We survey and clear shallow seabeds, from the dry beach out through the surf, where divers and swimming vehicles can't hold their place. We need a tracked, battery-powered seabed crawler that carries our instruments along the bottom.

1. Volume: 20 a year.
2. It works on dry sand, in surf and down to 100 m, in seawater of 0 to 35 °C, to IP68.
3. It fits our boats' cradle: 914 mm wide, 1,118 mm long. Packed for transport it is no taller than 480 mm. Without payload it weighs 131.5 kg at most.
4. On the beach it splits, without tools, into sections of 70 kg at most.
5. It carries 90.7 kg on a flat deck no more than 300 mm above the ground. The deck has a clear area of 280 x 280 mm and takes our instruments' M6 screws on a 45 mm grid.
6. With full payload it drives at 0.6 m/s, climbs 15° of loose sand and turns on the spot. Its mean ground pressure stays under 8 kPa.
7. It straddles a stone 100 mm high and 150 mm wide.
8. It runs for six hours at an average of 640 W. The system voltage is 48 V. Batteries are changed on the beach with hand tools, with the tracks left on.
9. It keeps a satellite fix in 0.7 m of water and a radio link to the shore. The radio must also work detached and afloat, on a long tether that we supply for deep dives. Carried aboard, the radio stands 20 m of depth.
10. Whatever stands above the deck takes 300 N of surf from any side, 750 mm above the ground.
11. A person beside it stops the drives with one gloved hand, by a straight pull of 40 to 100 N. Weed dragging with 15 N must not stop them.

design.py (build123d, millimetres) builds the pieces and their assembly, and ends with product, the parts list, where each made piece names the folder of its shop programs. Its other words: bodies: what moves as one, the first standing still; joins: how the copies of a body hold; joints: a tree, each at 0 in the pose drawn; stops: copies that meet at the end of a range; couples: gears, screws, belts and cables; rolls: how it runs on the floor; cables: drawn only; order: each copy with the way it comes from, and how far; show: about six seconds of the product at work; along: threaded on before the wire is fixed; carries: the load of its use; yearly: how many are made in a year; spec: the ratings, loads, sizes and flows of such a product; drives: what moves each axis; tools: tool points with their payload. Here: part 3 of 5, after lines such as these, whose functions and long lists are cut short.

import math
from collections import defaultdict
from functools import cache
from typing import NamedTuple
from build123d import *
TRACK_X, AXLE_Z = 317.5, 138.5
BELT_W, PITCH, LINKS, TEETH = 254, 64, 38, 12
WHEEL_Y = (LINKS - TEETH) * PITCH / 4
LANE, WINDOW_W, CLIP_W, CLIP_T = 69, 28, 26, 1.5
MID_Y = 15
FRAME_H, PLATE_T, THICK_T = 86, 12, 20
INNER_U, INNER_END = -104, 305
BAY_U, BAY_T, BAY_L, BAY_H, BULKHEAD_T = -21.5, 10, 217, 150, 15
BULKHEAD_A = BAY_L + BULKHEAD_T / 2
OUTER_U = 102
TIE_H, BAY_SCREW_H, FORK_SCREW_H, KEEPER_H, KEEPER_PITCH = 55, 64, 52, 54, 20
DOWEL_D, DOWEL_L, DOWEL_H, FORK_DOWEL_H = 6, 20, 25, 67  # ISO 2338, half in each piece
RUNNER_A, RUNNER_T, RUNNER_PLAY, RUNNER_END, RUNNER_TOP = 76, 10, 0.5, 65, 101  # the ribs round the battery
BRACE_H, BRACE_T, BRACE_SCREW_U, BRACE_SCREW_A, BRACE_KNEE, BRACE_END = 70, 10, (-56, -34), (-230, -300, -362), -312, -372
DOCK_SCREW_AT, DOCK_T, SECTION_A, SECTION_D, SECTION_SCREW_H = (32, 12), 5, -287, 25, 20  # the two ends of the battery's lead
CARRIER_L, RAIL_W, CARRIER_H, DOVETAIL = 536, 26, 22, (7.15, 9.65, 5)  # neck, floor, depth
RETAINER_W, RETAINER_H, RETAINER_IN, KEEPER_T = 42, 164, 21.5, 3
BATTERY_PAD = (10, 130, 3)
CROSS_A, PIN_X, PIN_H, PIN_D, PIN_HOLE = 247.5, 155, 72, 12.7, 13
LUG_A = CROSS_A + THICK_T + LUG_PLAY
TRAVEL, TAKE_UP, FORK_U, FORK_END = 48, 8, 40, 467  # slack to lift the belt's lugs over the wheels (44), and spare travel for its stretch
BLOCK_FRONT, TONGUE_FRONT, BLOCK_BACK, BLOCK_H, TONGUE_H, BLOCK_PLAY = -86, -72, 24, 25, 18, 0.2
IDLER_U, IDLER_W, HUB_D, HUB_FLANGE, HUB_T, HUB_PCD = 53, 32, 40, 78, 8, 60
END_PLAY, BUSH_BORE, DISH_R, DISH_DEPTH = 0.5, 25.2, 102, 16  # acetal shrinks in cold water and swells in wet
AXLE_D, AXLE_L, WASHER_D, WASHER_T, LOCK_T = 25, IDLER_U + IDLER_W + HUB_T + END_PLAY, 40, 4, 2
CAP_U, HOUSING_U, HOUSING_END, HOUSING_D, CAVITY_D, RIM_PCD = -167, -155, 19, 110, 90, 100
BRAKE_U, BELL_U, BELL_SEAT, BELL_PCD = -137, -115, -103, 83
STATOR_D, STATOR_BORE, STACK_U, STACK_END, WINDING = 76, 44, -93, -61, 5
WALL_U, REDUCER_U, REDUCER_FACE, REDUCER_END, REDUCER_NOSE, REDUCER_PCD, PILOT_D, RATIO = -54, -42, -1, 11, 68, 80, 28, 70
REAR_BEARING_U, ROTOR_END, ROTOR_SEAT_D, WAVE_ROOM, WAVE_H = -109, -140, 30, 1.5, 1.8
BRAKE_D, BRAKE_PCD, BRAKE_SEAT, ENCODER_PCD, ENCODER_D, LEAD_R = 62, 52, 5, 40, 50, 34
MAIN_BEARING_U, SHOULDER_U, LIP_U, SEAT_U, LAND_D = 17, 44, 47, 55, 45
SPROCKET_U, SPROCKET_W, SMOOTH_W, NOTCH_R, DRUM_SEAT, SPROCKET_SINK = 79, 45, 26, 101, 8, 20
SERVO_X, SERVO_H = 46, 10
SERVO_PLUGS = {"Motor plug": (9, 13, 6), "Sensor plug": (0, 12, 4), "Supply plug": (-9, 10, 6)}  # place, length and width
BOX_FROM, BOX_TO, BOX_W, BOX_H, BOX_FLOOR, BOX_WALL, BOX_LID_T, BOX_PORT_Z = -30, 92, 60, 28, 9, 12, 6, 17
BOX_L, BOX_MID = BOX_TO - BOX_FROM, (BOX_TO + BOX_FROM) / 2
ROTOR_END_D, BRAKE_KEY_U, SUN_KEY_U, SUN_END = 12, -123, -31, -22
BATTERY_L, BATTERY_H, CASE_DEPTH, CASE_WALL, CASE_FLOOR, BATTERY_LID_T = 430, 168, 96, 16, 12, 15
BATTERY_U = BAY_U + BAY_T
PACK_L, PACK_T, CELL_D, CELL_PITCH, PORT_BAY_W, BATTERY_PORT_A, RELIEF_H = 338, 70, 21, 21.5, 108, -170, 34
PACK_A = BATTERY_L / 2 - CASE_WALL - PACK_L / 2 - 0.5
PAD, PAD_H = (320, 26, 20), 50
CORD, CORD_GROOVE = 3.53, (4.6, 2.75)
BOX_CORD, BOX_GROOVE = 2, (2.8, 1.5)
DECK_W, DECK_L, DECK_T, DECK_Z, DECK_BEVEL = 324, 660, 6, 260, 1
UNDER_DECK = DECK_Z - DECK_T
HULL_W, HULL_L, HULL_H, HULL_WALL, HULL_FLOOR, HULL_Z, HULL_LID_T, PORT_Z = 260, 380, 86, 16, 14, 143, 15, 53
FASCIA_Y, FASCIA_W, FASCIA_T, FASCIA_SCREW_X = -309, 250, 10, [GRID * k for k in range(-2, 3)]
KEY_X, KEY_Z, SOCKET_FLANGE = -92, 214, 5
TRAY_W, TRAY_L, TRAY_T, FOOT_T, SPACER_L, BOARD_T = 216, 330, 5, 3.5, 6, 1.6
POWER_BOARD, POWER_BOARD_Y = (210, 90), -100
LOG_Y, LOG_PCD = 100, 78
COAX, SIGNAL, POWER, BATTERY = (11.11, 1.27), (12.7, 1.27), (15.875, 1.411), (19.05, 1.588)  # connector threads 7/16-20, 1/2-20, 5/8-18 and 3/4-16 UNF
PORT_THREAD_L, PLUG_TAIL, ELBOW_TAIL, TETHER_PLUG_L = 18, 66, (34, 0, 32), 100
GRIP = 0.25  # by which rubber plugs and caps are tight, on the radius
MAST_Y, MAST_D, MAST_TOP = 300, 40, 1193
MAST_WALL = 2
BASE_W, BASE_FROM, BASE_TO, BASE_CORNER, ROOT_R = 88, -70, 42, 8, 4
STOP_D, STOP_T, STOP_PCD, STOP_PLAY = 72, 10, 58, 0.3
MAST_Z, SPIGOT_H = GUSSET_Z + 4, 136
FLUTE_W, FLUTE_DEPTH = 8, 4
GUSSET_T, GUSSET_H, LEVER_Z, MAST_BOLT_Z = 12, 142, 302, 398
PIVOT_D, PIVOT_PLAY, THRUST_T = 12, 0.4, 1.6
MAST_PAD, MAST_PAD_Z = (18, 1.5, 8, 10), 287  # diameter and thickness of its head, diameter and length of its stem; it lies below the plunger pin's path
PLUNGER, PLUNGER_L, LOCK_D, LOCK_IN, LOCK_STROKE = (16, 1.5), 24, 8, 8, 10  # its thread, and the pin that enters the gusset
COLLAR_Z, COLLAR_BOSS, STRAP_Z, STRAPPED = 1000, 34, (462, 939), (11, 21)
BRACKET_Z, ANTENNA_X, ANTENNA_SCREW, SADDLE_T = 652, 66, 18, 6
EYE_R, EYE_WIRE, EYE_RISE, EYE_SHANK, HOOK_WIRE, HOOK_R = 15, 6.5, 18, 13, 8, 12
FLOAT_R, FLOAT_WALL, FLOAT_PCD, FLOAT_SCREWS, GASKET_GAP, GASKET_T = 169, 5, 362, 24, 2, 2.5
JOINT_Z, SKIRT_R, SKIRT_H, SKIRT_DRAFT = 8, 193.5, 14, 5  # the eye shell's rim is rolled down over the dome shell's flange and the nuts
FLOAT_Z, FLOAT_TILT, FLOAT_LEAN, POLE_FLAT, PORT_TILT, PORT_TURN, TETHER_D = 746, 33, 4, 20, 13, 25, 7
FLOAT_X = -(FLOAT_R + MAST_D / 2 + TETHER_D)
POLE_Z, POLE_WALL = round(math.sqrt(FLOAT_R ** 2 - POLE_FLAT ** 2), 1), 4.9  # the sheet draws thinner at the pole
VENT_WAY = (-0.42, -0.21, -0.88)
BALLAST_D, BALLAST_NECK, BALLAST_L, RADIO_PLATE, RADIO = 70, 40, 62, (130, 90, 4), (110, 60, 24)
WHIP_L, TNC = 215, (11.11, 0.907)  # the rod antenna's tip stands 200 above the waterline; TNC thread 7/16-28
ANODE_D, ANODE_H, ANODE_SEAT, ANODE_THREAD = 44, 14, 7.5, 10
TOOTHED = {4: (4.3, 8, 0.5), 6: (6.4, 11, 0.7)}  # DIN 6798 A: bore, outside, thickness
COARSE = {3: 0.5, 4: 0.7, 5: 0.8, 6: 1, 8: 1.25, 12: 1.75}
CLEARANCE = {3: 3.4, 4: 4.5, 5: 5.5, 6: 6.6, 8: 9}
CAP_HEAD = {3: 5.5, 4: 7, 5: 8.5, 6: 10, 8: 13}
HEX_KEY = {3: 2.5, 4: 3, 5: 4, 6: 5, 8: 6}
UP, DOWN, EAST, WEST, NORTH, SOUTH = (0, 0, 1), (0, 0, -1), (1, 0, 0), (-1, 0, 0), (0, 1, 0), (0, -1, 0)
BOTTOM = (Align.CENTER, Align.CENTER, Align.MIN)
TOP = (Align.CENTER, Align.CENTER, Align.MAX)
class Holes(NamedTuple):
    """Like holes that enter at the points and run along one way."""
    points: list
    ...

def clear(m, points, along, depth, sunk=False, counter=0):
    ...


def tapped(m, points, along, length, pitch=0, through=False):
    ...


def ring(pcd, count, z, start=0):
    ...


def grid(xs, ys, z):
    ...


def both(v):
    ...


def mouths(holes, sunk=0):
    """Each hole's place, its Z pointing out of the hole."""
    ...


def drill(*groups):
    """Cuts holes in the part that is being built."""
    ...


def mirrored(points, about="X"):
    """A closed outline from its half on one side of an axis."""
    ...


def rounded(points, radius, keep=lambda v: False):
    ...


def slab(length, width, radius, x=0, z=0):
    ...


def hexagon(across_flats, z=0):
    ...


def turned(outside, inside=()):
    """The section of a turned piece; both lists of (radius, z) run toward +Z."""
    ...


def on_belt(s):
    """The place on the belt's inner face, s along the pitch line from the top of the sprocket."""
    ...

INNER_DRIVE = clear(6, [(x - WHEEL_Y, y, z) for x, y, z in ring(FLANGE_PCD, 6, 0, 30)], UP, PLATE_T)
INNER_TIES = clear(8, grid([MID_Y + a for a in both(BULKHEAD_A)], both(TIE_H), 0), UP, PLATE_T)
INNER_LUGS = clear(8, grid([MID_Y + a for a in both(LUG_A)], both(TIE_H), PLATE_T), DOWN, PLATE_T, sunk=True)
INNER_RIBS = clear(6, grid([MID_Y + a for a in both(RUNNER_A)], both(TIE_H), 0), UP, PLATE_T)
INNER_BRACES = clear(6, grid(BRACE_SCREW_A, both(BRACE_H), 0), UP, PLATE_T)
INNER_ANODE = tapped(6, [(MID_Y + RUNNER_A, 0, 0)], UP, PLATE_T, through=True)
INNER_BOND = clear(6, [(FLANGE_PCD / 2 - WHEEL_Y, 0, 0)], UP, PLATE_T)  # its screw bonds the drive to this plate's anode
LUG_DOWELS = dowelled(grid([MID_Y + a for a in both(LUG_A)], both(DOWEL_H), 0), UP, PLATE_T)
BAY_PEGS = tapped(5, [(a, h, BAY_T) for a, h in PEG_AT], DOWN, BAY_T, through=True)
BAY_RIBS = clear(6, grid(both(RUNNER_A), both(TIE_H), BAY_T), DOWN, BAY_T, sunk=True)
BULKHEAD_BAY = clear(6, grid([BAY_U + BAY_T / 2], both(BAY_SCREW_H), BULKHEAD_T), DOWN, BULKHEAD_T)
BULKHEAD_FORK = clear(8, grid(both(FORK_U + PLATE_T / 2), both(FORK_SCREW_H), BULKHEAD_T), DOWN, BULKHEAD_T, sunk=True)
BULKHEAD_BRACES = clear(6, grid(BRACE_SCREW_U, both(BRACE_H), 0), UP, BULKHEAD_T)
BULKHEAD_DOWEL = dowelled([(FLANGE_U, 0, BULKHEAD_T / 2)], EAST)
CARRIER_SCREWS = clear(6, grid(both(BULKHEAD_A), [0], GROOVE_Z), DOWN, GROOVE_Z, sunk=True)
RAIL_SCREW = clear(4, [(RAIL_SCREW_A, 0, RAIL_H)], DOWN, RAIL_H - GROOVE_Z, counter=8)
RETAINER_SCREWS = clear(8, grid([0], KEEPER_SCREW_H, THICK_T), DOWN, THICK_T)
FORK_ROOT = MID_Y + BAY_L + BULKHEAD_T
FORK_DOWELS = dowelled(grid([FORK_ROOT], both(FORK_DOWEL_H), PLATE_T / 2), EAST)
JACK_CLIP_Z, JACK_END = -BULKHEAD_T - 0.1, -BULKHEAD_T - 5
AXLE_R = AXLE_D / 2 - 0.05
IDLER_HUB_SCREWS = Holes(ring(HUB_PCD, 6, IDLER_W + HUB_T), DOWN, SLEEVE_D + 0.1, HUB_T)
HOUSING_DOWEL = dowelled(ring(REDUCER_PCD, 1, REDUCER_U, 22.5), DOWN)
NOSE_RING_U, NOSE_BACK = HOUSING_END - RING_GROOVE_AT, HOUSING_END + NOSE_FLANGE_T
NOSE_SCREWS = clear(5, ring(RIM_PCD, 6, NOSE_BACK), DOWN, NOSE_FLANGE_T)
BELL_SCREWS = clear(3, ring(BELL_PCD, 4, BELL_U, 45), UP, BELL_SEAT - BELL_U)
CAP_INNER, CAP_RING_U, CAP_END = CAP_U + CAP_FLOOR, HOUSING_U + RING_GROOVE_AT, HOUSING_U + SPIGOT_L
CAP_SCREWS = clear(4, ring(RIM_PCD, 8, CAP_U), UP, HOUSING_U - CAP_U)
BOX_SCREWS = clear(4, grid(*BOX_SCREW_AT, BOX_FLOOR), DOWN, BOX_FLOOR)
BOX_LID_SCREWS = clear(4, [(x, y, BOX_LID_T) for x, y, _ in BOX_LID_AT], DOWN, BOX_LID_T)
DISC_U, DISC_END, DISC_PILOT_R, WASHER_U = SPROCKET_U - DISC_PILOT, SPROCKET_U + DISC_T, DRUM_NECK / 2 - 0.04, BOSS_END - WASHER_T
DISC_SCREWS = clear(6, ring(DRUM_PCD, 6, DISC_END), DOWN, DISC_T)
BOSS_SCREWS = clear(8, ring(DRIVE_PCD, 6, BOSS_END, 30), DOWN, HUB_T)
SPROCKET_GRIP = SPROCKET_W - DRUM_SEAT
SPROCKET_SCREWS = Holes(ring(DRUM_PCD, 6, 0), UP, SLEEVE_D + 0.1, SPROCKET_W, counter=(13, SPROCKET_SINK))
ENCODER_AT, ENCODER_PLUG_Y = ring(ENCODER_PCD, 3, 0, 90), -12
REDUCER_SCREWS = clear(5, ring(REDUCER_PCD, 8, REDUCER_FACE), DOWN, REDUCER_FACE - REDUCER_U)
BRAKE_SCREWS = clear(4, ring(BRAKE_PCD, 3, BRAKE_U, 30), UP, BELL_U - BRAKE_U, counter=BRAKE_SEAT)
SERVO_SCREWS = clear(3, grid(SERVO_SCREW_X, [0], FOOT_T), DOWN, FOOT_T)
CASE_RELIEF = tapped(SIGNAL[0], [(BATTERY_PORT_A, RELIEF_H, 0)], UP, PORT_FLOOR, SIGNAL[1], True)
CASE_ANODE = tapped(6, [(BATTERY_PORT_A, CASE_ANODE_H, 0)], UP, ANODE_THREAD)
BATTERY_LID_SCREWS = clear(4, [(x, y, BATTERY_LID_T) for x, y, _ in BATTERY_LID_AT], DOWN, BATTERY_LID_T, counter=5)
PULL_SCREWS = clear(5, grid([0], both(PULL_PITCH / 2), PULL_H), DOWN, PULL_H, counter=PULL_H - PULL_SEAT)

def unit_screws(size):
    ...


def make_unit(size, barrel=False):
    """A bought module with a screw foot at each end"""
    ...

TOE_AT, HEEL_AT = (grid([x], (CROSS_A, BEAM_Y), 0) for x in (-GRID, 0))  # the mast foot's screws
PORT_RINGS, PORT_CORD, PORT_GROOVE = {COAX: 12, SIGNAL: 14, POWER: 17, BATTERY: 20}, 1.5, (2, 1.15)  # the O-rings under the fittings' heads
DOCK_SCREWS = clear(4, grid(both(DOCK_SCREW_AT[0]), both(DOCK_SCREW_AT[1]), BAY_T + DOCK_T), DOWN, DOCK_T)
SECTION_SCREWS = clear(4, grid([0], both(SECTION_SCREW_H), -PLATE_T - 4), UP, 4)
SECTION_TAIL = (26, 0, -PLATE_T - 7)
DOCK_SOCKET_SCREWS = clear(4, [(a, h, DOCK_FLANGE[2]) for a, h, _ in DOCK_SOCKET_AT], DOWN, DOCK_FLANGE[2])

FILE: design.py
# ================================================================ mast and float
STOP_AT = [(STOP_PCD / 2 * math.cos(a), STOP_PCD / 2 * math.sin(a), STOP_T) for a in map(math.radians, range(152, 289, 34))]
HEEL_X, FOOT_H = MAST_D / 2 + THRUST_T + GUSSET_T, PLATE_T + GUSSET_H


def in_foot(x, y, z):
    """A place about the mast's axis, over the deck, in the foot's own frame: X forward, Y up, Z from its heel across the deck."""
    return (-y, z, HEEL_X - x)


FOOT_TOE = clear(6, [in_foot(x, y + MID_Y - MAST_Y, PLATE_T) for x, y, _ in TOE_AT], SOUTH, PLATE_T)
FOOT_HEEL = clear(8, [in_foot(x, y + MID_Y - MAST_Y, PLATE_T) for x, y, _ in HEEL_AT], SOUTH, PLATE_T, sunk=True)  # flush, under the mast's swing
FOOT_PAD = Holes([(0, MAST_PAD_Z - DECK_Z, GUSSET_T)], DOWN, MAST_PAD[2], GUSSET_T, ream=True)
FOOT_HOLES = (FOOT_TOE, FOOT_HEEL, FOOT_PAD, tapped(5, [in_foot(x, y, PLATE_T) for x, y, _ in STOP_AT], SOUTH, PLATE_T, through=True),
              clear(8, [(0, MAST_BOLT_Z - DECK_Z, 0)], UP, GUSSET_T), Holes([(0, LEVER_Z - DECK_Z, GUSSET_T)], DOWN, LOCK_D + 0.2, GUSSET_T, sink=LOCK_D + 2))


def mast_gusset_outline():
    knee = PLATE_T + 24
    return rounded([(-BASE_TO, 0), (-BASE_FROM, 0), (-BASE_FROM, knee), (18, FOOT_H), (-18, FOOT_H), (-BASE_TO, knee)], 6, lambda v: v.Y == 0)


def make_mast_foot():
    """Base and gusset are one angle, so no joint carries the mast's sideways moment."""
    with BuildPart() as foot:
        extrude(mast_gusset_outline(), amount=GUSSET_T, dir=UP)
        with Locations((-BASE_TO, 0)):
            Box(BASE_TO - BASE_FROM, PLATE_T, BASE_W, align=Align.MIN)
        fillet([e for e in foot.edges().filter_by(Axis.X) if (e.center().Y, e.center().Z) == (PLATE_T, GUSSET_T)], ROOT_R)
        fillet(foot.edges().filter_by(Axis.Y).group_by(Axis.Z)[-1], BASE_CORNER)
        drill(*FOOT_HOLES)
    return foot.part


def make_mast_pad():
    """Pressed into the gusset, it backs the mast's foot when surf pushes the mast away from the gusset; the mast slides over it as it folds."""
    head, thickness, stem, length = MAST_PAD
    stem += 0.06  # so much wider than its reamed hole
    with BuildPart() as pad:
        revolve(turned([(stem / 2 - 0.5, -length), (stem / 2, 0.5 - length), (stem / 2, 0), (head / 2, 0), (head / 2, thickness - 0.5), (head / 2 - 0.5, thickness)]))
    return pad.part


STOP_SCREWS = clear(5, STOP_AT, DOWN, STOP_T)


def mast_stop_outline():
    r = MAST_D / 2 + STOP_PLAY
    with BuildSketch() as outline:
        Circle(STOP_D / 2)
        with Locations((0, STOP_PLAY + STOP_D / 2)):
            SlotCenterToCenter(STOP_D, 2 * r, rotation=90, mode=Mode.SUBTRACT)
        with Locations((r - 3, 0)):
            Rectangle(STOP_D, STOP_D, align=(Align.MIN, Align.CENTER), mode=Mode.SUBTRACT)
    return outline.sketch


def make_mast_stop():
    """The upright mast's foot lies in it, and swings out of it to the rear."""
    with BuildPart() as stop:
        extrude(mast_stop_outline(), amount=STOP_T)
        drill(STOP_SCREWS)
    return stop.part


SPIGOT_R = MAST_D / 2 - MAST_WALL - 0.15
SPIGOT_SHAPE = [(SPIGOT_R - 0.5, 0), (SPIGOT_R, 0.5), (SPIGOT_R, SPIGOT_H - 3), (SPIGOT_R - 1.5, SPIGOT_H)]
SPIGOT_TAP = tapped(PLUNGER[0], [(-SPIGOT_R, 0, LEVER_Z - MAST_Z)], EAST, PLUNGER_L + 0.5, PLUNGER[1])
SPIGOT_HOLES = (SPIGOT_TAP, Holes([(SPIGOT_R, 0, LEVER_Z - MAST_Z)], WEST, LOCK_D + 0.2, 10), Holes([(-SPIGOT_R, 0, MAST_BOLT_Z - MAST_Z)], EAST, PIVOT_D + 0.1, 2 * SPIGOT_R, ream=True))


def make_mast_spigot():  # bonded in the tube's foot, it carries the pivot and the plunger
    with BuildPart() as spigot:
        revolve(turned(SPIGOT_SHAPE))
        with Locations((0, SPIGOT_R - FLUTE_DEPTH)):  # the mast floods and drains by this flute, which is kept free of glue
            Box(FLUTE_W, FLUTE_DEPTH, SPIGOT_H, align=(Align.CENTER, Align.MIN, Align.MIN), mode=Mode.SUBTRACT)
        drill(*SPIGOT_HOLES)
    return spigot.part


MAST_HOLES = (Holes([(-MAST_D / 2, 0, LEVER_Z - MAST_Z)], EAST, PLUNGER[0] + 0.5, 3 * MAST_WALL), Holes([(MAST_D / 2, 0, LEVER_Z - MAST_Z)], WEST, LOCK_D + 1, 2 * MAST_WALL),
              Holes([(-MAST_D / 2, 0, MAST_BOLT_Z - MAST_Z)], EAST, PIVOT_D + 0.5, MAST_D))


def make_mast():
    with BuildPart() as mast:
        with BuildSketch():
            Circle(MAST_D / 2)
            Circle(MAST_D / 2 - MAST_WALL, mode=Mode.SUBTRACT)
        extrude(amount=MAST_TOP - MAST_Z)
        drill(*MAST_HOLES)
    return mast.part


def make_mast_cap():
    """Bought ribbed tube plug."""
    r = MAST_D / 2 - MAST_WALL
    ribs = [p for z in (-13, -9, -5) for p in ((r - 1.5, z), (r + 0.4, z + 1.5), (r + 0.4, z + 2), (r - 1.5, z + 2))]
    with BuildPart() as cap:
        revolve(turned([(r - 1.5, -14), *ribs, (r - 1.5, 0), (MAST_D / 2, 0), (MAST_D / 2, 2), (MAST_D / 2 - 1, 3)], [(r - 3.5, -14), (r - 3.5, 0), (0, 0), (0, 3)]))
    return cap.part


BRACKET_SEAT = 12
BRACKET_SCREWS = Holes(grid([ANTENNA_X], both(ANTENNA_SCREW), -BRACKET_SEAT - 20), UP, CLEARANCE[4], BRACKET_SEAT + 20, counter=(8, 20))
BRACKET_INSERT = Holes([(34, 0, 0)], DOWN, 6, 9)
BAND_W, BAND_T, BAND_DROP = 12, 0.8, 15


def make_antenna_bracket():
    with BuildPart() as bracket:
        with BuildSketch():
            Polygon(*mirrored([(13, -15), (ANTENNA_X - 8, -29)]), align=None)
            with Locations((ANTENNA_X, 0)):
                Circle(30.2)
            Circle(MAST_D / 2, mode=Mode.SUBTRACT)
        extrude(amount=-45)
        split(bisect_by=Plane((MAST_D / 2, 0, -38), z_dir=(-22, 0, 76)), keep=Keep.TOP)
        with BuildSketch():  # the band drops into this groove
            with Locations((SADDLE_T, 0)):
                Circle(MAST_D / 2 + 2)
                Circle(MAST_D / 2, mode=Mode.SUBTRACT)
        extrude(amount=-BAND_DROP, mode=Mode.SUBTRACT)
        with Locations((ANTENNA_X, 0, 0)):  # the antenna's moulded lead goes in sideways
            Box(40, 7, 45, align=(Align.MIN, Align.CENTER, Align.MAX), mode=Mode.SUBTRACT)
        drill(BRACKET_SCREWS, BRACKET_INSERT, Holes([(ANTENNA_X, 0, 0)], DOWN, 12, 40))
    return bracket.part


def make_lower_strap():
    """Bought hook-and-loop strap, drawn tight round the mast and both cables."""
    with BuildSketch() as bundle:
        Circle(MAST_D / 2)
        with Locations(*[(x, STRAPPED[1]) for x in both(STRAPPED[0])]):
            Circle(TETHER_D / 2 + 0.3)
        make_hull()
    with BuildPart() as strap:
        with BuildSketch():
            offset(bundle.sketch, 2.5)
            add(bundle.sketch, mode=Mode.SUBTRACT)
        extrude(amount=8, both=True)
    return strap.part


def make_band_clamp():
    worm = Plane((-12, -MAST_D / 2 - 4.6, BAND_W / 2), z_dir=EAST)
    with BuildPart() as band:
        with BuildSketch():
            with Locations((SADDLE_T / 2, 0)):
                SlotCenterToCenter(SADDLE_T, MAST_D + 2 * BAND_T)
                SlotCenterToCenter(SADDLE_T, MAST_D, mode=Mode.SUBTRACT)
        extrude(amount=BAND_W)
        with Locations(worm):
            Cylinder(4.5, 18, align=BOTTOM)
        with BuildSketch(worm.offset(18)):  # the worm's slotted head
            RegularPolygon(3.5, 6, major_radius=False)
        extrude(amount=4)
        with Locations(worm.offset(22)):
            Box(1.2, 9, 3, mode=Mode.SUBTRACT)
    return band.part


ANTENNA_SEAMS = (72, 173)  # where its radome meets its foot and its lid
ANTENNA_TAPS = tapped(4, grid([0], both(ANTENNA_SCREW), 0), UP, 9)


def make_antenna():
    with BuildPart() as antenna:
        with BuildSketch(Plane.XZ):
            add(rounded([(0, 0), (26, 0), (26, 7), (17, 22), (17, 48), (29, 68), (29, 178), (0, 178)], 3, lambda v: v.X == 0 or v.Y == 0))
            with Locations(*[(29, z) for z in ANTENNA_SEAMS]):
                Rectangle(1, 0.8, mode=Mode.SUBTRACT)
        revolve()
        drill(ANTENNA_TAPS)
    return antenna.part


def make_mast_collar():
    """Bought stainless pipe clamp with an M8 boss."""
    with BuildPart() as collar:
        with BuildSketch():
            Circle(MAST_D / 2 + 2.5)
            with Locations((0, -4.5)):
                Rectangle(MAST_D / 2 + 16, 12, align=Align.MIN)
            Rectangle(MAST_D, 3, align=(Align.MIN, Align.CENTER), mode=Mode.SUBTRACT)
        extrude(amount=7, both=True)
        with Locations(Plane((-COLLAR_BOSS, 0, 0), z_dir=EAST)):
            Cylinder(6.8, COLLAR_BOSS - MAST_D / 2, align=BOTTOM)
        Cylinder(MAST_D / 2, 16, mode=Mode.SUBTRACT)
        drill(COLLAR_TAP, COLLAR_EAR, COLLAR_SCREW)
    return collar.part


COLLAR_TAP = tapped(8, [(-COLLAR_BOSS, 0, 0)], EAST, COLLAR_BOSS - MAST_D / 2 + 1, through=True)
COLLAR_SCREW = clear(5, [(MAST_D / 2 + 9, -4.5, 0)], NORTH, 3)
COLLAR_EAR = tapped(5, [(MAST_D / 2 + 9, 1.5, 0)], NORTH, 6, through=True)


def make_eye_bolt():
    with BuildPart() as eye:
        Cylinder(4, EYE_SHANK, align=TOP)
        Cone(8, 5, 4, align=BOTTOM)
        with Locations(Plane((0, 0, EYE_RISE + 0.5), z_dir=NORTH)):
            Torus(EYE_R, EYE_WIRE / 2)
    return eye.part


FLOAT = Pos(FLOAT_X, MAST_Y - (POLE_Z + EYE_RISE + 0.5) * math.sin(math.radians(FLOAT_LEAN)), FLOAT_Z) * Rot(0, FLOAT_TILT, 0) * Rot(-FLOAT_LEAN, 0, 0)
FLOAT_EYE = (FLOAT * Pos(0, 0, POLE_Z + EYE_RISE + 0.5)).position
MAST_EYE = Vector(-COLLAR_BOSS - EYE_RISE - 0.5, MAST_Y, COLLAR_Z)
HOOK_L = (MAST_EYE - FLOAT_EYE).length - 2 * (EYE_R - EYE_WIRE / 2 - HOOK_WIRE / 2) + 0.1


def make_snap_hook():
    """Bought carbine hook, its gate shut."""
    path = SlotOverall(HOOK_L, 2 * HOOK_R).wire()
    with BuildPart() as hook:
        with BuildSketch(Plane(path @ 0, z_dir=path % 0)):
            Circle(HOOK_WIRE / 2)
        sweep(path=path)
    return hook.part


FLANGE_BEND, RIM_BEND = 4, 1.5
# Each shell: the height of its flange's inner face, the radius at which that turns down, and the height at which it is trimmed
EYE_RIM = (GASKET_GAP / 2 + JOINT_Z, SKIRT_R, GASKET_GAP / 2 + JOINT_Z - SKIRT_H)
DOME_RIM = (GASKET_GAP / 2 - JOINT_Z, SKIRT_R - FLOAT_WALL - 1, GASKET_GAP / 2 - JOINT_Z)
FLOAT_BOLTS, FLOAT_NUTS = (clear(4, ring(FLOAT_PCD, FLOAT_SCREWS, rim[0] + FLOAT_WALL), DOWN, FLOAT_WALL) for rim in (EYE_RIM, DOME_RIM))
PORT_AXIS = Rot(0, 0, PORT_TURN) * Rot(0, PORT_TILT, 0)
PORT_WAY = (PORT_AXIS * Pos(UP)).position
VENT_DIRECTION = Vector(VENT_WAY[0], -VENT_WAY[1], -VENT_WAY[2]).normalized()
EYE_SHELL_HOLES = (FLOAT_BOLTS, clear(8, [(0, 0, POLE_Z)], DOWN, FLOAT_WALL + 1), Holes([tuple(PORT_WAY * FLOAT_R)], tuple(-PORT_WAY), 13, FLOAT_WALL + 1))
DOME_SHELL_HOLES = (FLOAT_NUTS, Holes([tuple(VENT_DIRECTION * FLOAT_R)], tuple(-VENT_DIRECTION), 6, FLOAT_WALL + 0.5))


def dome_section(wall, flange_z, rim_r, floor):
    """The room under the shell's inner (wall 0) or outer face, down to floor."""
    r, bend, z = FLOAT_R - FLOAT_WALL + wall, FLANGE_BEND + FLOAT_WALL - wall, flange_z + wall
    with BuildSketch(Plane.XZ) as section:
        Circle(r)
        corner = rim_r + wall * math.tan(math.radians(45 - SKIRT_DRAFT / 2))
        step = mirrored([(corner + FLOAT_R * math.tan(math.radians(SKIRT_DRAFT)), z - FLOAT_R), (corner, z)], "Y")
        add(rounded(step, RIM_BEND + wall))
        with Locations((0, floor)):
            Rectangle(2 * rim_r, POLE_Z - (0 if wall else POLE_WALL) - floor, align=Align.MIN, mode=Mode.INTERSECT)
        fillet([v for v in section.vertices() if abs(v.Y - z) < 0.01 and 1 < v.X < FLOAT_R + 1], bend)
    return section.sketch


def make_float_shell(rim, holes):
    flange_z, rim_r, trim = rim
    with BuildPart() as shell:
        revolve(dome_section(FLOAT_WALL, flange_z, rim_r, trim))
        revolve(dome_section(0, flange_z, rim_r if trim < flange_z else rim_r + 2 * FLOAT_WALL, trim - 5), mode=Mode.SUBTRACT)
        drill(*holes)
    return shell.part


def make_eye_shell():
    return make_float_shell(EYE_RIM, EYE_SHELL_HOLES)


def make_dome_shell():
    return make_float_shell(DOME_RIM, DOME_SHELL_HOLES)


def float_gasket_outline():
    with BuildSketch() as outline:
        Circle(SKIRT_R - RIM_BEND - 0.5)
        Circle(FLOAT_R + 4, mode=Mode.SUBTRACT)
        with Locations(*[p[:2] for p in FLOAT_BOLTS.points]):
            Circle(CLEARANCE[4] / 2, mode=Mode.SUBTRACT)
    return outline.sketch


def make_float_gasket():  # drawn free; the flanges squeeze it by 20%
    with BuildPart() as gasket:
        extrude(float_gasket_outline(), amount=GASKET_T)
    return gasket.part


BALLAST_SHAPE = [(BALLAST_D / 2 - 1, -BALLAST_L), (BALLAST_D / 2, 1 - BALLAST_L), (BALLAST_D / 2, -37), (BALLAST_D / 2 - 1, -36), (BALLAST_NECK / 2 - 2, -36), (BALLAST_NECK / 2 - 2, -1), (BALLAST_NECK / 2 - 3, 0)]
BALLAST_EYE = tapped(8, [(0, 0, 0)], DOWN, 13)
BALLAST_AT = grid([0], both(26), 0)
BALLAST_TAPS = tapped(4, [(x, y, -BALLAST_L) for x, y, _ in BALLAST_AT], UP, 10)


def make_ballast():  # afloat it keeps the eye down and the rod antenna upright
    with BuildPart() as ballast:
        revolve(turned(BALLAST_SHAPE))
        drill(BALLAST_EYE, BALLAST_TAPS)
    return ballast.part


RADIO_PLATE_SCREWS = clear(4, [(x, y, RADIO_PLATE[2]) for x, y, _ in BALLAST_AT], DOWN, RADIO_PLATE[2], sunk=True)
RADIO_PLATE_HOLES = (RADIO_PLATE_SCREWS, tapped(3, [(x, y, RADIO_PLATE[2]) for x, y, _ in unit_screws(RADIO).points], DOWN, RADIO_PLATE[2], through=True))


def radio_plate_outline():
    return slab(RADIO_PLATE[0], RADIO_PLATE[1], 10)


def make_radio_plate():
    with BuildPart() as plate:
        extrude(radio_plate_outline(), amount=RADIO_PLATE[2])
        drill(*RADIO_PLATE_HOLES)
    return plate.part


RADIO_JACK = tapped(TNC[0], [(0, 0, RADIO[2])], DOWN, 9, TNC[1])


def make_radio():
    with BuildPart() as radio:
        add(make_unit(RADIO))
        drill(RADIO_JACK)
    return radio.part


def make_rod_antenna():  # a sleeve dipole in its upper third, fed through its stem
    with BuildPart() as rod:
        revolve(turned([(TNC[0] / 2, -7), (TNC[0] / 2, 0), (7.5, 0), (7.5, 30), (5, 45), (4, WHIP_L - 2), (2.5, WHIP_L)]))
    return rod.part


def make_locking_sleeve():
    r = (SIGNAL[0] + 3) / 2
    with BuildPart() as sleeve:
        revolve(turned([(15.5, 0.5), (15.5, 33), (13, 40)], [(12, 0.5), (12, 9), (r + 1, 9), (r + 1, 40)]))
        with PolarLocations(16.5, 10):
            with Locations((0, 0, 6)):
                Cylinder(2, 36, align=BOTTOM, mode=Mode.SUBTRACT)
    return sleeve.part


def make_tether_plug():
    r = (SIGNAL[0] + 3) / 2
    with BuildPart() as plug:
        revolve(turned([(r + 1, 9), (r + 1, 70), (5, TETHER_PLUG_L)], [(r - GRIP, 9), (r - GRIP, 24), (0, 24), (0, TETHER_PLUG_L)]))
    return plug.part


# ================================================================ standard parts
def make_cap_screw(m, length):
    with BuildPart() as screw:
        revolve(turned([(m * 0.4, -length), (m / 2, m * 0.1 - length), (m / 2, 0), (CAP_HEAD[m] / 2, 0), (CAP_HEAD[m] / 2, m * 0.9), (CAP_HEAD[m] * 0.45, m)]))
        extrude(hexagon(HEX_KEY[m], m), amount=-0.55 * m, mode=Mode.SUBTRACT)
    return screw.part


def make_sunk_screw(m, length):
    with BuildPart() as screw:
        revolve(turned([(m * 0.4, -length), (m / 2, m * 0.1 - length), (m / 2, -0.62 * m), (1.12 * m, 0)]))
        extrude(hexagon(HEX_KEY[m] - 1), amount=-0.44 * m, mode=Mode.SUBTRACT)
    return screw.part


def make_button_screw(m, length):
    with BuildPart() as screw:
        revolve(turned([(m * 0.4, -length), (m / 2, m * 0.1 - length), (m / 2, 0), (0.95 * m, 0), (0.95 * m, 0.08 * m), (0.86 * m, 0.22 * m), (0.39 * m, 0.55 * m)]))
        extrude(hexagon(0.625 * m, 0.55 * m), amount=-0.35 * m, mode=Mode.SUBTRACT)
    return screw.part


def make_toothed_washer(m):  # drawn pressed flat
    bore, outside, thickness = TOOTHED[m]
    with BuildPart() as washer:
        with BuildSketch():
            Circle(outside / 2)
            Circle(bore / 2, mode=Mode.SUBTRACT)
            with PolarLocations(outside / 2, 12):
                Rectangle((outside - bore) / 2, 0.4, mode=Mode.SUBTRACT)
        extrude(amount=thickness)
    return washer.part


def make_set_screw(m, length):
    with BuildPart() as screw:
        revolve(turned([(m * 0.4, -length), (m / 2, m * 0.1 - length), (m / 2, 0)]))
        extrude(hexagon(m / 2), amount=-0.6 * m, mode=Mode.SUBTRACT)
    return screw.part


def make_nut(m, across_flats, height, overall=0):
    with BuildPart() as nut:
        extrude(hexagon(across_flats), amount=height)
        if overall:
            Cylinder(across_flats * 0.46, overall, align=BOTTOM)
        Cylinder(m / 2, max(height, overall), align=BOTTOM, mode=Mode.SUBTRACT)
    return nut.part


def make_o_ring(bore, cord):
    with BuildPart() as seal:
        Torus((bore + cord) / 2, cord / 2)
    return seal.part


def make_disc(d, height):
    with BuildPart() as disc:
        Cylinder(d / 2, height, align=BOTTOM)
    return disc.part


def make_dowel():
    r = DOWEL_D / 2
    with BuildPart() as dowel:
        revolve(turned([(r - 0.6, 0), (r, 0.6), (r, DOWEL_L - 0.6), (r - 0.6, DOWEL_L)]))
    return dowel.part


# ================================================================ where each copy goes, in the order of assembly
PLACES, BODIES, JOINS, JOINTS, STOPS, COUPLES, DRIVES, CABLES, ORDER = defaultdict(list), defaultdict(list), [], [], [], [], [], [], []
BODIES["frame"] = []


def at(frame, x=0, y=0, z=0):
    return [round(v, 3) for v in (frame * Pos(x, y, z)).position]


def way(frame, direction):
    return [round(v, 5) for v in (frame * Pos(direction)).position - frame.position]


def put(name, places, body=None):
    first = len(PLACES[name])
    PLACES[name] += places
    names = [f"{name}-{first + k + 1}" for k in range(len(places))]
    if body:
        BODIES[body] += names
    return names


def fit(steps, name, places, come=UP, travel=80, body=None, join=None):
    """One step of assembly. The copies come from the side `come` of the first one's own frame; join is (copy, kind)."""
    places = places if isinstance(places, list) else [places]
    names = put(name, places, body)
    steps.append({"put": names, "from": way(places[0], come), "travel": travel} if steps else {"put": names})
    JOINS.extend([copy, *join] for copy in names if join)
    return names[0]


# Screws in metal that have no lock nut or lock washer go in with threadlocker (but for the anodes'), which no join names
def screw(steps, name, frame, holes, body=None, lift=0):
    """Screws in a group of holes, their heads on the counterbores' floors if there are any."""
    return fit(steps, name, [frame * p for p in mouths(holes, (holes.counter[1] if holes.counter else 0) - lift)], body=body)


def screw_in(steps, name, port, travel, **more):
    """A connector or other fitting, on its O-ring."""
    seal = {"Battery socket": "Battery port O-ring", "Dock socket": "Battery port O-ring", "Power socket": "Power O-ring", "Coaxial socket": "Coaxial O-ring"}.get(name, "Signal O-ring")
    fit(steps, seal, port * Pos(0, 0, PORT_GROOVE[1] - PORT_CORD / 2), UP, 10)
    return fit(steps, name, port, UP, travel, **more)


def dowel(steps, frame, holes, piece):
    fit(steps, "Dowel", [frame * p for p in mouths(holes, DOWEL_L / 2)], UP, 15, join=(piece, "press"))


def insert_screw(steps, frame, holes, piece):
    screw(steps, "Insert M5", frame, holes)
    JOINS.append([steps[-1]["put"][0], piece, "press"])  # melted in
    screw(steps, "Button screw M5x8", frame, holes)


def shaft_end(steps, end, body):
    fit(steps, "End washer", end, UP, 20, body)
    fit(steps, "Lock washer", end * Pos(0, 0, WASHER_T), UP, 20, body)
    fit(steps, "Screw M8x20", end * Pos(0, 0, WASHER_T + LOCK_T), body=body)


def anode(steps, place):
    fit(steps, "Anode", place, UP, 20)
    fit(steps, "Screw M6x16", place * Pos(0, 0, ANODE_SEAT), UP, 25)


def bond(steps, m, length, frame, holes):
    """Screws whose toothed washers give the anode's current a way from the piece under their heads to the one that they are screwed in."""
    screw(steps, f"Toothed washer M{m}", frame, holes)
    screw(steps, f"Screw M{m}x{length}", frame, holes, lift=TOOTHED[m][2])


def group(name):
    ORDER.append({"group": name, "steps": []})
    return ORDER[-1]["steps"]


def moves_as(body, steps):
    BODIES[body] += [copy for step in steps for copy in step["put"] if not copy.startswith("@")]


def bring(steps, name, frame, come, travel):
    steps.append({"put": ["@" + name], "from": way(frame, come), "travel": travel})


def together(steps, frame, come, travel, *parts):
    """The parts of one bought unit, each (name, body), go in at once."""
    names = [put(name, [frame], body)[0] for name, body in parts]
    steps.append({"put": names, "from": way(frame, come), "travel": travel})
    return names


def cable(d, finish, *points, start=None, end=None, on=None):
    """A cable through points; it leaves and arrives along start and end, and a point may bring its own way. `on` gives the body from a point onward."""
    p = [Vector(*q[:3]) for q in points]
    ways = [(p[min(k + 1, len(p) - 1)] - p[k]).normalized() + (p[k] - p[k - 1]).normalized() if 0 < k < len(p) - 1 else p[min(k + 1, len(p) - 1)] - p[max(k - 1, 0)] for k in range(len(p))]
    ways = [Vector(*q[3:]) if q[3:] else w for q, w in zip(points, ways)]
    ways[0], ways[-1] = Vector(*start) if start else ways[0], Vector(*end) if end else ways[-1]
    on = {0: "frame", **(on or {})}
    bodies = [on[max(first for first in on if first <= k)] for k in range(len(p))]
    CABLES.append({"d": d, "finish": finish, "through": [[body, [round(v, 2) for v in q], [round(v, 3) for v in w.normalized()]] for body, q, w in zip(bodies, p, ways)]})


def hinge(name, on, frame, **more):
    JOINTS.append({"name": name, "type": "hinge", "on": on, "moves": name, "at": at(frame), "axis": [1, 0, 0], **more})


def facing(origin, z, x):
    return Location(Plane(origin, x_dir=x, z_dir=z))


FLIP = Rot(180, 0, 0)
BLACK, YELLOW = "black rubber", "#e6e61e plastic"


def drive_unit(side, axle):
    """Motor, reducer, brake and output shaft in their housing."""
    rotor, wheel = f"{side} motor", f"{side} drive"
    steps = group(f"{side} rotor")
    shaft = fit(steps, "Rotor shaft", axle, body=rotor)
    magnets = fit(steps, "Rotor", axle, DOWN, body=rotor, join=(shaft, "glue"))
    for z, come in ((WALL_U, UP), (REAR_BEARING_U, DOWN)):
        inner, _ = together(steps, axle * Pos(0, 0, z), come, 50, ("Motor bearing inner", rotor), ("Motor bearing outer", None))
        JOINS.append([inner, shaft, "press"])
    fit(steps, "Parallel key", [axle * Pos(0, 0, z) for z in (SUN_KEY_U, BRAKE_KEY_U)], EAST, 20, rotor, (shaft, "press"))
    fit(steps, "Encoder magnet", axle * Pos(0, 0, ROTOR_END), DOWN, 20, rotor, (shaft, "glue"))

    steps = group(f"{side} nose")
    nose = fit(steps, "Bearing nose", axle)
    fit(steps, "Lip seal", axle * Pos(0, 0, LIP_U), UP, 30, join=(nose, "press"))
    cup, seat, bellows, face = together(steps, axle * Pos(0, 0, SEAT_U), UP, 20, ("Face seal cup", None), ("Face seal seat", None), ("Face seal bellows", wheel), ("Face seal ring", wheel))
    fit(steps, "Housing O-ring", axle * Pos(0, 0, NOSE_RING_U), DOWN, 20)

    steps = group(f"{side} output")
    output = fit(steps, "Drive shaft", axle, body=wheel)
    bring(steps, f"{side} nose", axle, DOWN, 120)
    inner, _ = together(steps, axle * Pos(0, 0, MAIN_BEARING_U), DOWN, 60, ("Main bearing inner", wheel), ("Main bearing outer", None))
    JOINS.extend([*pair, "press"] for pair in ((inner, output), (cup, nose), (seat, cup), (bellows, output), (face, bellows)))
    fit(steps, "Shaft circlip", axle * Pos(0, 0, MAIN_BEARING_U), DOWN, 40, wheel, (output, "snap"))
    fit(steps, "Bore circlip", axle * Pos(0, 0, MAIN_BEARING_U), DOWN, 40, join=(nose, "snap"))

    steps = group(f"{side} gearmotor")
    housing = fit(steps, "Drive housing", axle)
    fit(steps, "Dowel", axle * mouths(HOUSING_DOWEL, DOWEL_L / 2)[0], UP, 80, join=(housing, "press"))
    _, sun, carrier = together(steps, axle, UP, 90, ("Reducer case", None), ("Reducer input", rotor), ("Reducer output", wheel))
    screw(steps, "Screw M5x50", axle, REDUCER_SCREWS)
    stator = fit(steps, "Stator", axle, DOWN, 120, join=(housing, "glue"))
    bring(steps, f"{side} rotor", axle, DOWN, 160)
    fit(steps, "Wave washer", axle * Pos(0, 0, REAR_BEARING_U - WAVE_H), DOWN, 80)
    fit(steps, "End bell", axle, DOWN, 80)
    screw(steps, "Screw M3x20", axle, BELL_SCREWS)
    _, disc = together(steps, axle, DOWN, 70, ("Brake body", None), ("Brake disc", rotor))
    screw(steps, "Screw M4x25", axle, BRAKE_SCREWS)
    board = axle * Pos(0, 0, BRAKE_U - SPACER_L - BOARD_T)
    fit(steps, "Spacer", [board * Pos(x, y, BOARD_T) for x, y, _ in ENCODER_AT], DOWN, 40)
    fit(steps, "Encoder board", board, DOWN, 40)
    screw(steps, "Screw M3x12", board, clear(3, ENCODER_AT, UP, BOARD_T))
    bring(steps, f"{side} output", axle, UP, 60)
    screw(steps, "Screw M5x20", axle, NOSE_SCREWS)

    steps = group(f"{side} cap")
    fit(steps, "End cap", axle)
    fit(steps, "Housing O-ring", axle * Pos(0, 0, CAP_RING_U), UP, 30)

    hinge(wheel, "frame", axle)
    hinge(rotor, "frame", axle * Pos(0, 0, STACK_END))
    COUPLES.append({"follows": rotor, "drive": wheel, "ratio": RATIO, "between": [sun, carrier], "unit": True})
    DRIVES.append({"joint": wheel, "by": [stator, magnets], "rated": 79, "peak": 176, "speed": 360, "brake": True})  # 1.25 and 2.8 N m x 70 x 0.9


def junction(steps, axle):
    """The box on the drive's cap. The leads of motor, brake and encoder pass into it as the cap goes on, and are plugged in under its lid."""
    box = axle * Pos(0, 0, CAP_U) * FLIP
    fit(steps, "Box O-ring", box * Pos(0, 0, BOX_GROOVE[1] - BOX_CORD / 2), UP, 20)
    fit(steps, "Junction box", box, UP, 30)
    bond(steps, 4, 16, box, BOX_SCREWS)
    servo = box * Pos(SERVO_X, 0, BOX_FLOOR)
    module = fit(steps, "Servo drive", servo, UP, 30)
    screw(steps, "Screw M3x8", servo, SERVO_SCREWS)
    port = box * facing((BOX_TO, 0, BOX_PORT_Z), EAST, UP)
    socket = screw_in(steps, "Power socket", port, 25)
    for name in SERVO_PLUGS:
        fit(steps, name, servo, UP, 20, join=(module, "press"))
    fit(steps, "Box lid O-ring", box * Pos(BOX_MID, 0, BOX_H - BOX_GROOVE[1] + BOX_CORD / 2), UP, 20)
    fit(steps, "Junction lid", box * Pos(0, 0, BOX_H), UP, 20)
    screw(steps, "Screw M4x16", box * Pos(0, 0, BOX_H), BOX_LID_SCREWS)

    def lead(d, finish, name, y, *first):
        place, length, _ = SERVO_PLUGS[name]
        cable(d, finish, *first, at(box, 0, y, 0) + way(box, UP), at(box, 0, y, BOX_FLOOR) + way(box, UP), at(box, 15, (y + place) / 2, BOX_FLOOR + 14) + way(box, EAST),
              at(servo, -length / 2, place, SERVO_H + 2.5), start=way(box, UP), end=way(box, EAST))

    lead(4.5, "orange rubber", "Motor plug", -3, *[at(axle, 0, LEAD_R, u) + way(axle, DOWN) for u in (STACK_U - WINDING, BELL_U, BRAKE_U)], at(axle, 0, 19, CAP_INNER + 5) + way(axle, SOUTH))
    lead(2, "red rubber", "Sensor plug", 1.5, at(axle, 10, 27, BRAKE_U), at(axle, 7, 12, CAP_INNER + 5) + way(axle, SOUTH))
    lead(2, "grey rubber", "Sensor plug", 5, at(axle, 0, ENCODER_PLUG_Y, BRAKE_U - SPACER_L - BOARD_T - 2))
    place, length, _ = SERVO_PLUGS["Supply plug"]
    cable(4, "red rubber", at(port, z=-PORT_THREAD_L), at(servo, length / 2, place, SERVO_H + 2.5), start=way(box, WEST), end=way(box, WEST))
    return port, socket

def battery(side, frame):
    steps = group(f"{side} battery")
    fit(steps, "Battery case", frame)
    port = frame * Pos(BATTERY_PORT_A, 0, 0) * FLIP
    socket = screw_in(steps, "Dock socket", port, 40)
    screw(steps, "Screw M4x12", port, DOCK_SOCKET_SCREWS)
    screw_in(steps, "Relief valve", frame * mouths(CASE_RELIEF)[0], 40)
    anode(steps, frame * mouths(CASE_ANODE)[0])
    pack = frame * Pos(PACK_A, 0, CASE_FLOOR)
    cells = put("Cell pack", [pack]) + put("Management board", [pack * Pos(-70, 0, PACK_T)])
    steps.append({"put": cells, "from": way(frame, UP), "travel": 100})
    JOINS.append([*cells, "glue"])
    fit(steps, "Foam pad", [pack * Pos(0, h, PACK_T) for h in both(PAD_H)], UP, 30, join=(cells[0], "glue"))
    fit(steps, "Battery O-ring", frame * Pos(0, 0, CASE_DEPTH - CORD_GROOVE[1] + CORD / 2), UP, 20)
    lid = frame * Pos(0, 0, CASE_DEPTH)
    fit(steps, "Battery lid", lid, UP, 30)
    screw(steps, "Screw M4x20", lid, BATTERY_LID_SCREWS)
    fit(steps, "Battery pull", lid * Pos(0, 0, BATTERY_LID_T), UP, 20)
    screw(steps, "Screw M5x12", lid * Pos(0, 0, BATTERY_LID_T), PULL_SCREWS)
    cable(7, "red rubber", at(port, 0, 0, -PORT_THREAD_L), at(port, 0, 0, -58) + way(frame, UP), at(pack, -PACK_L / 2, 0, PACK_T + 5) + way(frame, EAST), at(pack, -150, 0, PACK_T + 5), start=way(frame, UP), end=way(frame, EAST))
    return port, socket


def track_frame(side, unit, dock):
    """Bay, fork, tensioner, idlers and rails."""
    slide, jack, idler = f"{side} tension", f"{side} jack", unit * Pos(WHEEL_Y, 0, 0)
    steps = group(f"{side} fork")
    block = fit(steps, "Tension block", idler, body=slide)
    fit(steps, "Idler axle", idler, UP, 160, slide)
    fit(steps, "Set screw", idler * facing((0, AXLE_R + 16, 0), NORTH, EAST), UP, 30, slide)
    along = unit * facing((FORK_ROOT, 0, 0), EAST, NORTH)
    nut = fit(steps, "Jack nut", along * Pos(0, 0, WHEEL_Y + BLOCK_FRONT - FORK_ROOT), DOWN, 20, slide, (block, "glue"))
    rod = fit(steps, "Jack screw", along, DOWN, 40, jack)
    forks = [fit(steps, "Fork plate", unit * Pos(0, 0, u), come, 60) for u, come in ((FORK_U, UP), (-FORK_U - PLATE_T, DOWN))]
    for plate, u in zip(forks, (FORK_U, -FORK_U - PLATE_T)):
        dowel(steps, unit * Pos(0, 0, u), FORK_DOWELS, plate)
    rear = unit * facing((FORK_ROOT, 0, 0), WEST, UP)
    bulkhead = fit(steps, "Bulkhead", rear, UP, 40)
    screw(steps, "Sunk screw M8x30", rear, BULKHEAD_FORK)
    dowel(steps, rear, BULKHEAD_DOWEL, bulkhead)
    fit(steps, "Jack clip", along * Pos(0, 0, JACK_CLIP_Z - 0.05), DOWN, 20, jack, (rod, "snap"))

    steps, front = group(f"{side} braces"), unit * facing((MID_Y - BAY_L, 0, 0), WEST, UP)
    dowel(steps, front, BULKHEAD_DOWEL, fit(steps, "Bulkhead", front))
    fit(steps, "Drive brace", [unit * facing((0, h + BRACE_T / 2, 0), SOUTH, EAST) for h in both(BRACE_H)], WEST, 20)
    screw(steps, "Screw M6x30", front, BULKHEAD_BRACES)

    wheels = []
    for lane, turn in (("outer", Location()), ("inner", FLIP)):
        steps, place, name = group(f"{side} {lane} wheel"), idler * turn * Pos(0, 0, IDLER_U), f"{side} {lane} idler"
        wheels.append(fit(steps, "Idler wheel", place, body=name))
        fit(steps, "Idler hub", place, UP, 50, name)
        fit(steps, "Sleeve nut", [place * Pos(p) for p in ring(HUB_PCD, 6, DISH_DEPTH)], DOWN, 45, name)
        screw(steps, "Washer M6", place, IDLER_HUB_SCREWS, name)
        screw(steps, "Screw M6x20", place, IDLER_HUB_SCREWS, name, 1.6)
        hinge(name, slide, place * Pos(0, 0, IDLER_W / 2))

    steps, bay = group(f"{side} frame"), unit * Pos(MID_Y, 0, BAY_U)
    fit(steps, "Bay plate", bay)
    screw(steps, "Locating peg", bay, BAY_PEGS)
    fit(steps, "Bay rib", [unit * facing((MID_Y + a + RUNNER_T / 2, 0, 0), WEST, UP) for a in both(RUNNER_A)], WEST, 100)
    screw(steps, "Sunk screw M6x20", bay, BAY_RIBS)
    plug = fit(steps, "Dock plug", dock, UP, 20)
    screw(steps, "Screw M4x12", dock, DOCK_SCREWS)
    bring(steps, f"{side} fork", unit, EAST, 40)
    screw(steps, "Screw M6x25", rear, BULKHEAD_BAY._replace(points=[(x, y, 0) for x, y, _ in BULKHEAD_BAY.points], along=UP))
    bring(steps, f"{side} braces", unit, WEST, 40)
    screw(steps, "Screw M6x25", front, BULKHEAD_BAY)
    for h in both(1):
        beds = [unit * facing((MID_Y, h * FRAME_H, u), (0, h, 0), WEST) for u in both(LANE)]
        fit(steps, "Rail carrier", beds, UP, 30)
        fit(steps, "Sunk screw M6x30", [bed * p for bed in beds for p in mouths(CARRIER_SCREWS)])
        fit(steps, "Slide rail", beds, EAST, CARRIER_L + 10)
        fit(steps, "Screw M4x16", [bed * mouths(RAIL_SCREW, RAIL_SCREW.counter[1])[0] for bed in beds])
    for lane, turn in (("outer", Location()), ("inner", FLIP)):
        bring(steps, f"{side} {lane} wheel", idler * turn, UP, 60)
        shaft_end(steps, idler * turn * Pos(0, 0, AXLE_L), slide)

    turns = round(TRAVEL / COARSE[12] * 360)
    # The range ends where a new belt is taut; the slot goes on by TAKE_UP for a stretched one
    JOINTS.append({"name": slide, "type": "slide", "on": "frame", "moves": slide, "at": at(idler), "axis": [0, 1, 0], "range": [-TRAVEL, 0]})
    JOINTS.append({"name": jack, "type": "hinge", "on": "frame", "moves": jack, "at": at(along, z=-BULKHEAD_T / 2), "axis": [0, 1, 0], "range": [0, turns]})
    COUPLES.append({"follows": slide, "drive": jack, "ratio": -COARSE[12] / 360, "between": [nut, rod]})
    STOPS.append({"joint": slide, "at": -TRAVEL, "between": [block, forks[0]]})
    return wheels, plug


def track_unit(side, sign):
    unit = facing((sign * TRACK_X, 0, AXLE_Z), (sign, 0, 0), NORTH)
    axle, wheel = unit * Pos(-WHEEL_Y, 0, 0), f"{side} drive"
    drive_unit(side, axle)
    battery_port, battery_socket = battery(side, unit * Pos(MID_Y, 0, BATTERY_U))
    dock = battery_port * Rot(0, 0, 180)
    idlers, dock_plug = track_frame(side, unit, dock)

    steps = group(f"{side} sprockets")
    fit(steps, "Drum", axle, body=wheel)
    inner, outer = axle * Pos(0, 0, -SPROCKET_U), axle * FLIP * Pos(0, 0, -SPROCKET_U)
    sprockets = [fit(steps, "Sprocket", place, DOWN, 50, wheel) for place in (outer, inner)]
    fit(steps, "Short sleeve", [inner * p for p in mouths(SPROCKET_SCREWS, SPROCKET_GRIP)], UP, 50, wheel)
    screw(steps, "Washer M6", inner, SPROCKET_SCREWS, wheel)
    screw(steps, "Screw M6x30", inner, SPROCKET_SCREWS, wheel, 1.6)
    fit(steps, "Long sleeve", [outer * p for p in mouths(SPROCKET_SCREWS, SPROCKET_GRIP)], UP, 50, wheel)
    fit(steps, "Drive disc", axle, UP, 20, wheel)
    screw(steps, "Screw M6x60", axle, DISC_SCREWS, wheel)

    bars = [unit * Pos(MID_Y, 0, OUTER_U) * Rot(0, 0, turn) * Pos(BULKHEAD_A, 0, 0) for turn in (0, 180)]
    for k, bar in enumerate(bars):
        steps = group(f"{side} retainer {k + 1}")
        retainer = fit(steps, "Retainer bar", bar)
        fit(steps, "Battery pad", bar * Pos(BATTERY_PAD[0] / 2 + 0.5 - RETAINER_IN, 0, -BATTERY_PAD[2]), DOWN, 10, join=(retainer, "glue"))

    steps, plate = group(f"{side} track"), unit * Pos(0, 0, INNER_U)
    backbone = fit(steps, "Inner plate", plate)
    anode(steps, plate * mouths(INNER_ANODE)[0])
    dowel(steps, plate, LUG_DOWELS, backbone)
    fit(steps, "Joining lug", [unit * facing((MID_Y + end * (LUG_A + THICK_T / 2), 0, 0), (-end, 0, 0), UP) for end in both(1)], WEST, 30)
    screw(steps, "Sunk screw M8x25", plate, INNER_LUGS)
    bring(steps, f"{side} gearmotor", unit, UP, 90)
    screw(steps, "Screw M6x20", plate, INNER_DRIVE)
    bond(steps, 6, 20, plate, INNER_BOND)
    bring(steps, f"{side} cap", unit, DOWN, 40)
    bond(steps, 4, 20, axle, CAP_SCREWS)
    port, socket = junction(steps, axle)
    bring(steps, f"{side} frame", unit, UP, 60)
    screw(steps, "Screw M8x25", plate, INNER_TIES)
    screw(steps, "Screw M6x25", plate, INNER_RIBS)
    screw(steps, "Screw M6x20", plate, INNER_BRACES)
    section = plate * Pos(SECTION_A, 0, 0) * FLIP
    outlet = fit(steps, "Section socket", section, DOWN, 45)
    screw(steps, "Screw M4x12", section, SECTION_SCREWS)
    cable(9, BLACK, at(dock, *ELBOW_TAIL), at(section, *SECTION_TAIL), start=way(unit, WEST), end=way(unit, WEST))
    for end in both(1):
        stud = facing((sign * PIN_X, MID_Y + end * (LUG_A - THICK_T / 2), AXLE_Z - PIN_H), (0, -end, 0), EAST)
        fit(steps, "Hook stud", stud, UP, 50)
        fit(steps, "Washer M12", stud * Pos(0, 0, -THICK_T) * FLIP, UP, 25)
        fit(steps, "Locknut M12", stud * Pos(0, 0, -THICK_T - 2.5) * FLIP, UP, 25)
    bring(steps, f"{side} sprockets", unit, UP, 210)
    screw(steps, "Screw M8x16", axle, BOSS_SCREWS, wheel)
    shaft_end(steps, axle * Pos(0, 0, WASHER_U), wheel)
    belt = put("Belt", [unit])
    clips = put("Belt clip", [unit * Pos(0, 0, u) * on_belt(k * PITCH) for u in both(LANE) for k in range(LINKS)])
    steps.append({"put": belt + clips, "from": way(unit, UP), "travel": BELT_W + 20})
    JOINS.extend([clip, belt[0], "crimp"] for clip in clips)
    bring(steps, f"{side} battery", unit, UP, 230)
    JOINS.append([dock_plug, battery_socket, "press"])
    for k, bar in enumerate(bars):
        bring(steps, f"{side} retainer {k + 1}", bar, UP, 40)
        fit(steps, "Keeper", [bar * Pos(0, h, THICK_T) for h in both(KEEPER_H)], UP, 20)
        screw(steps, "Screw M8x35", bar, RETAINER_SCREWS, lift=KEEPER_T)
    for lane, sprocket, idler in zip(("outer", "inner"), sprockets, idlers):
        COUPLES.append({"follows": f"{side} {lane} idler", "drive": wheel, "between": [idler, sprocket], "belt": belt[0]})
    STOPS.append({"joint": f"{side} tension", "at": 0, "between": [idlers[0], clips[LINKS + (LINKS + TEETH) // 2 - TEETH + TEETH // 4]]})
    return {"wheel": [wheel, sprockets[0]], "drive": (port, socket), "outlet": outlet}


TRACKS = {sign: track_unit(side, sign) for side, sign in (("left", -1), ("right", 1))}
HULL, DECK, MAST = Pos(0, MID_Y, HULL_Z), Pos(0, MID_Y, UNDER_DECK), Pos(0, MAST_Y, 0)
TRAY = HULL * Pos(0, 0, HULL_FLOOR)
POWER_PLACE = TRAY * Pos(0, POWER_BOARD_Y, TRAY_T + SPACER_L)
FASCIA = facing((0, FASCIA_Y + FASCIA_T, 0), SOUTH, EAST)
KEY_SOCKET = FASCIA * Pos(KEY_X, KEY_Z, FASCIA_T)
KEY = KEY_SOCKET * Pos(0, 0, SOCKET_FLANGE)
LOG = HULL * Pos(0, LOG_Y, 0) * Rot(0, 180, 0)
SOCKETS = {}


def hull_port(x, end):
    """A port in the hull's end wall; its X points down."""
    return HULL * facing((x, end * HULL_L / 2, PORT_Z), (0, end, 0), DOWN)
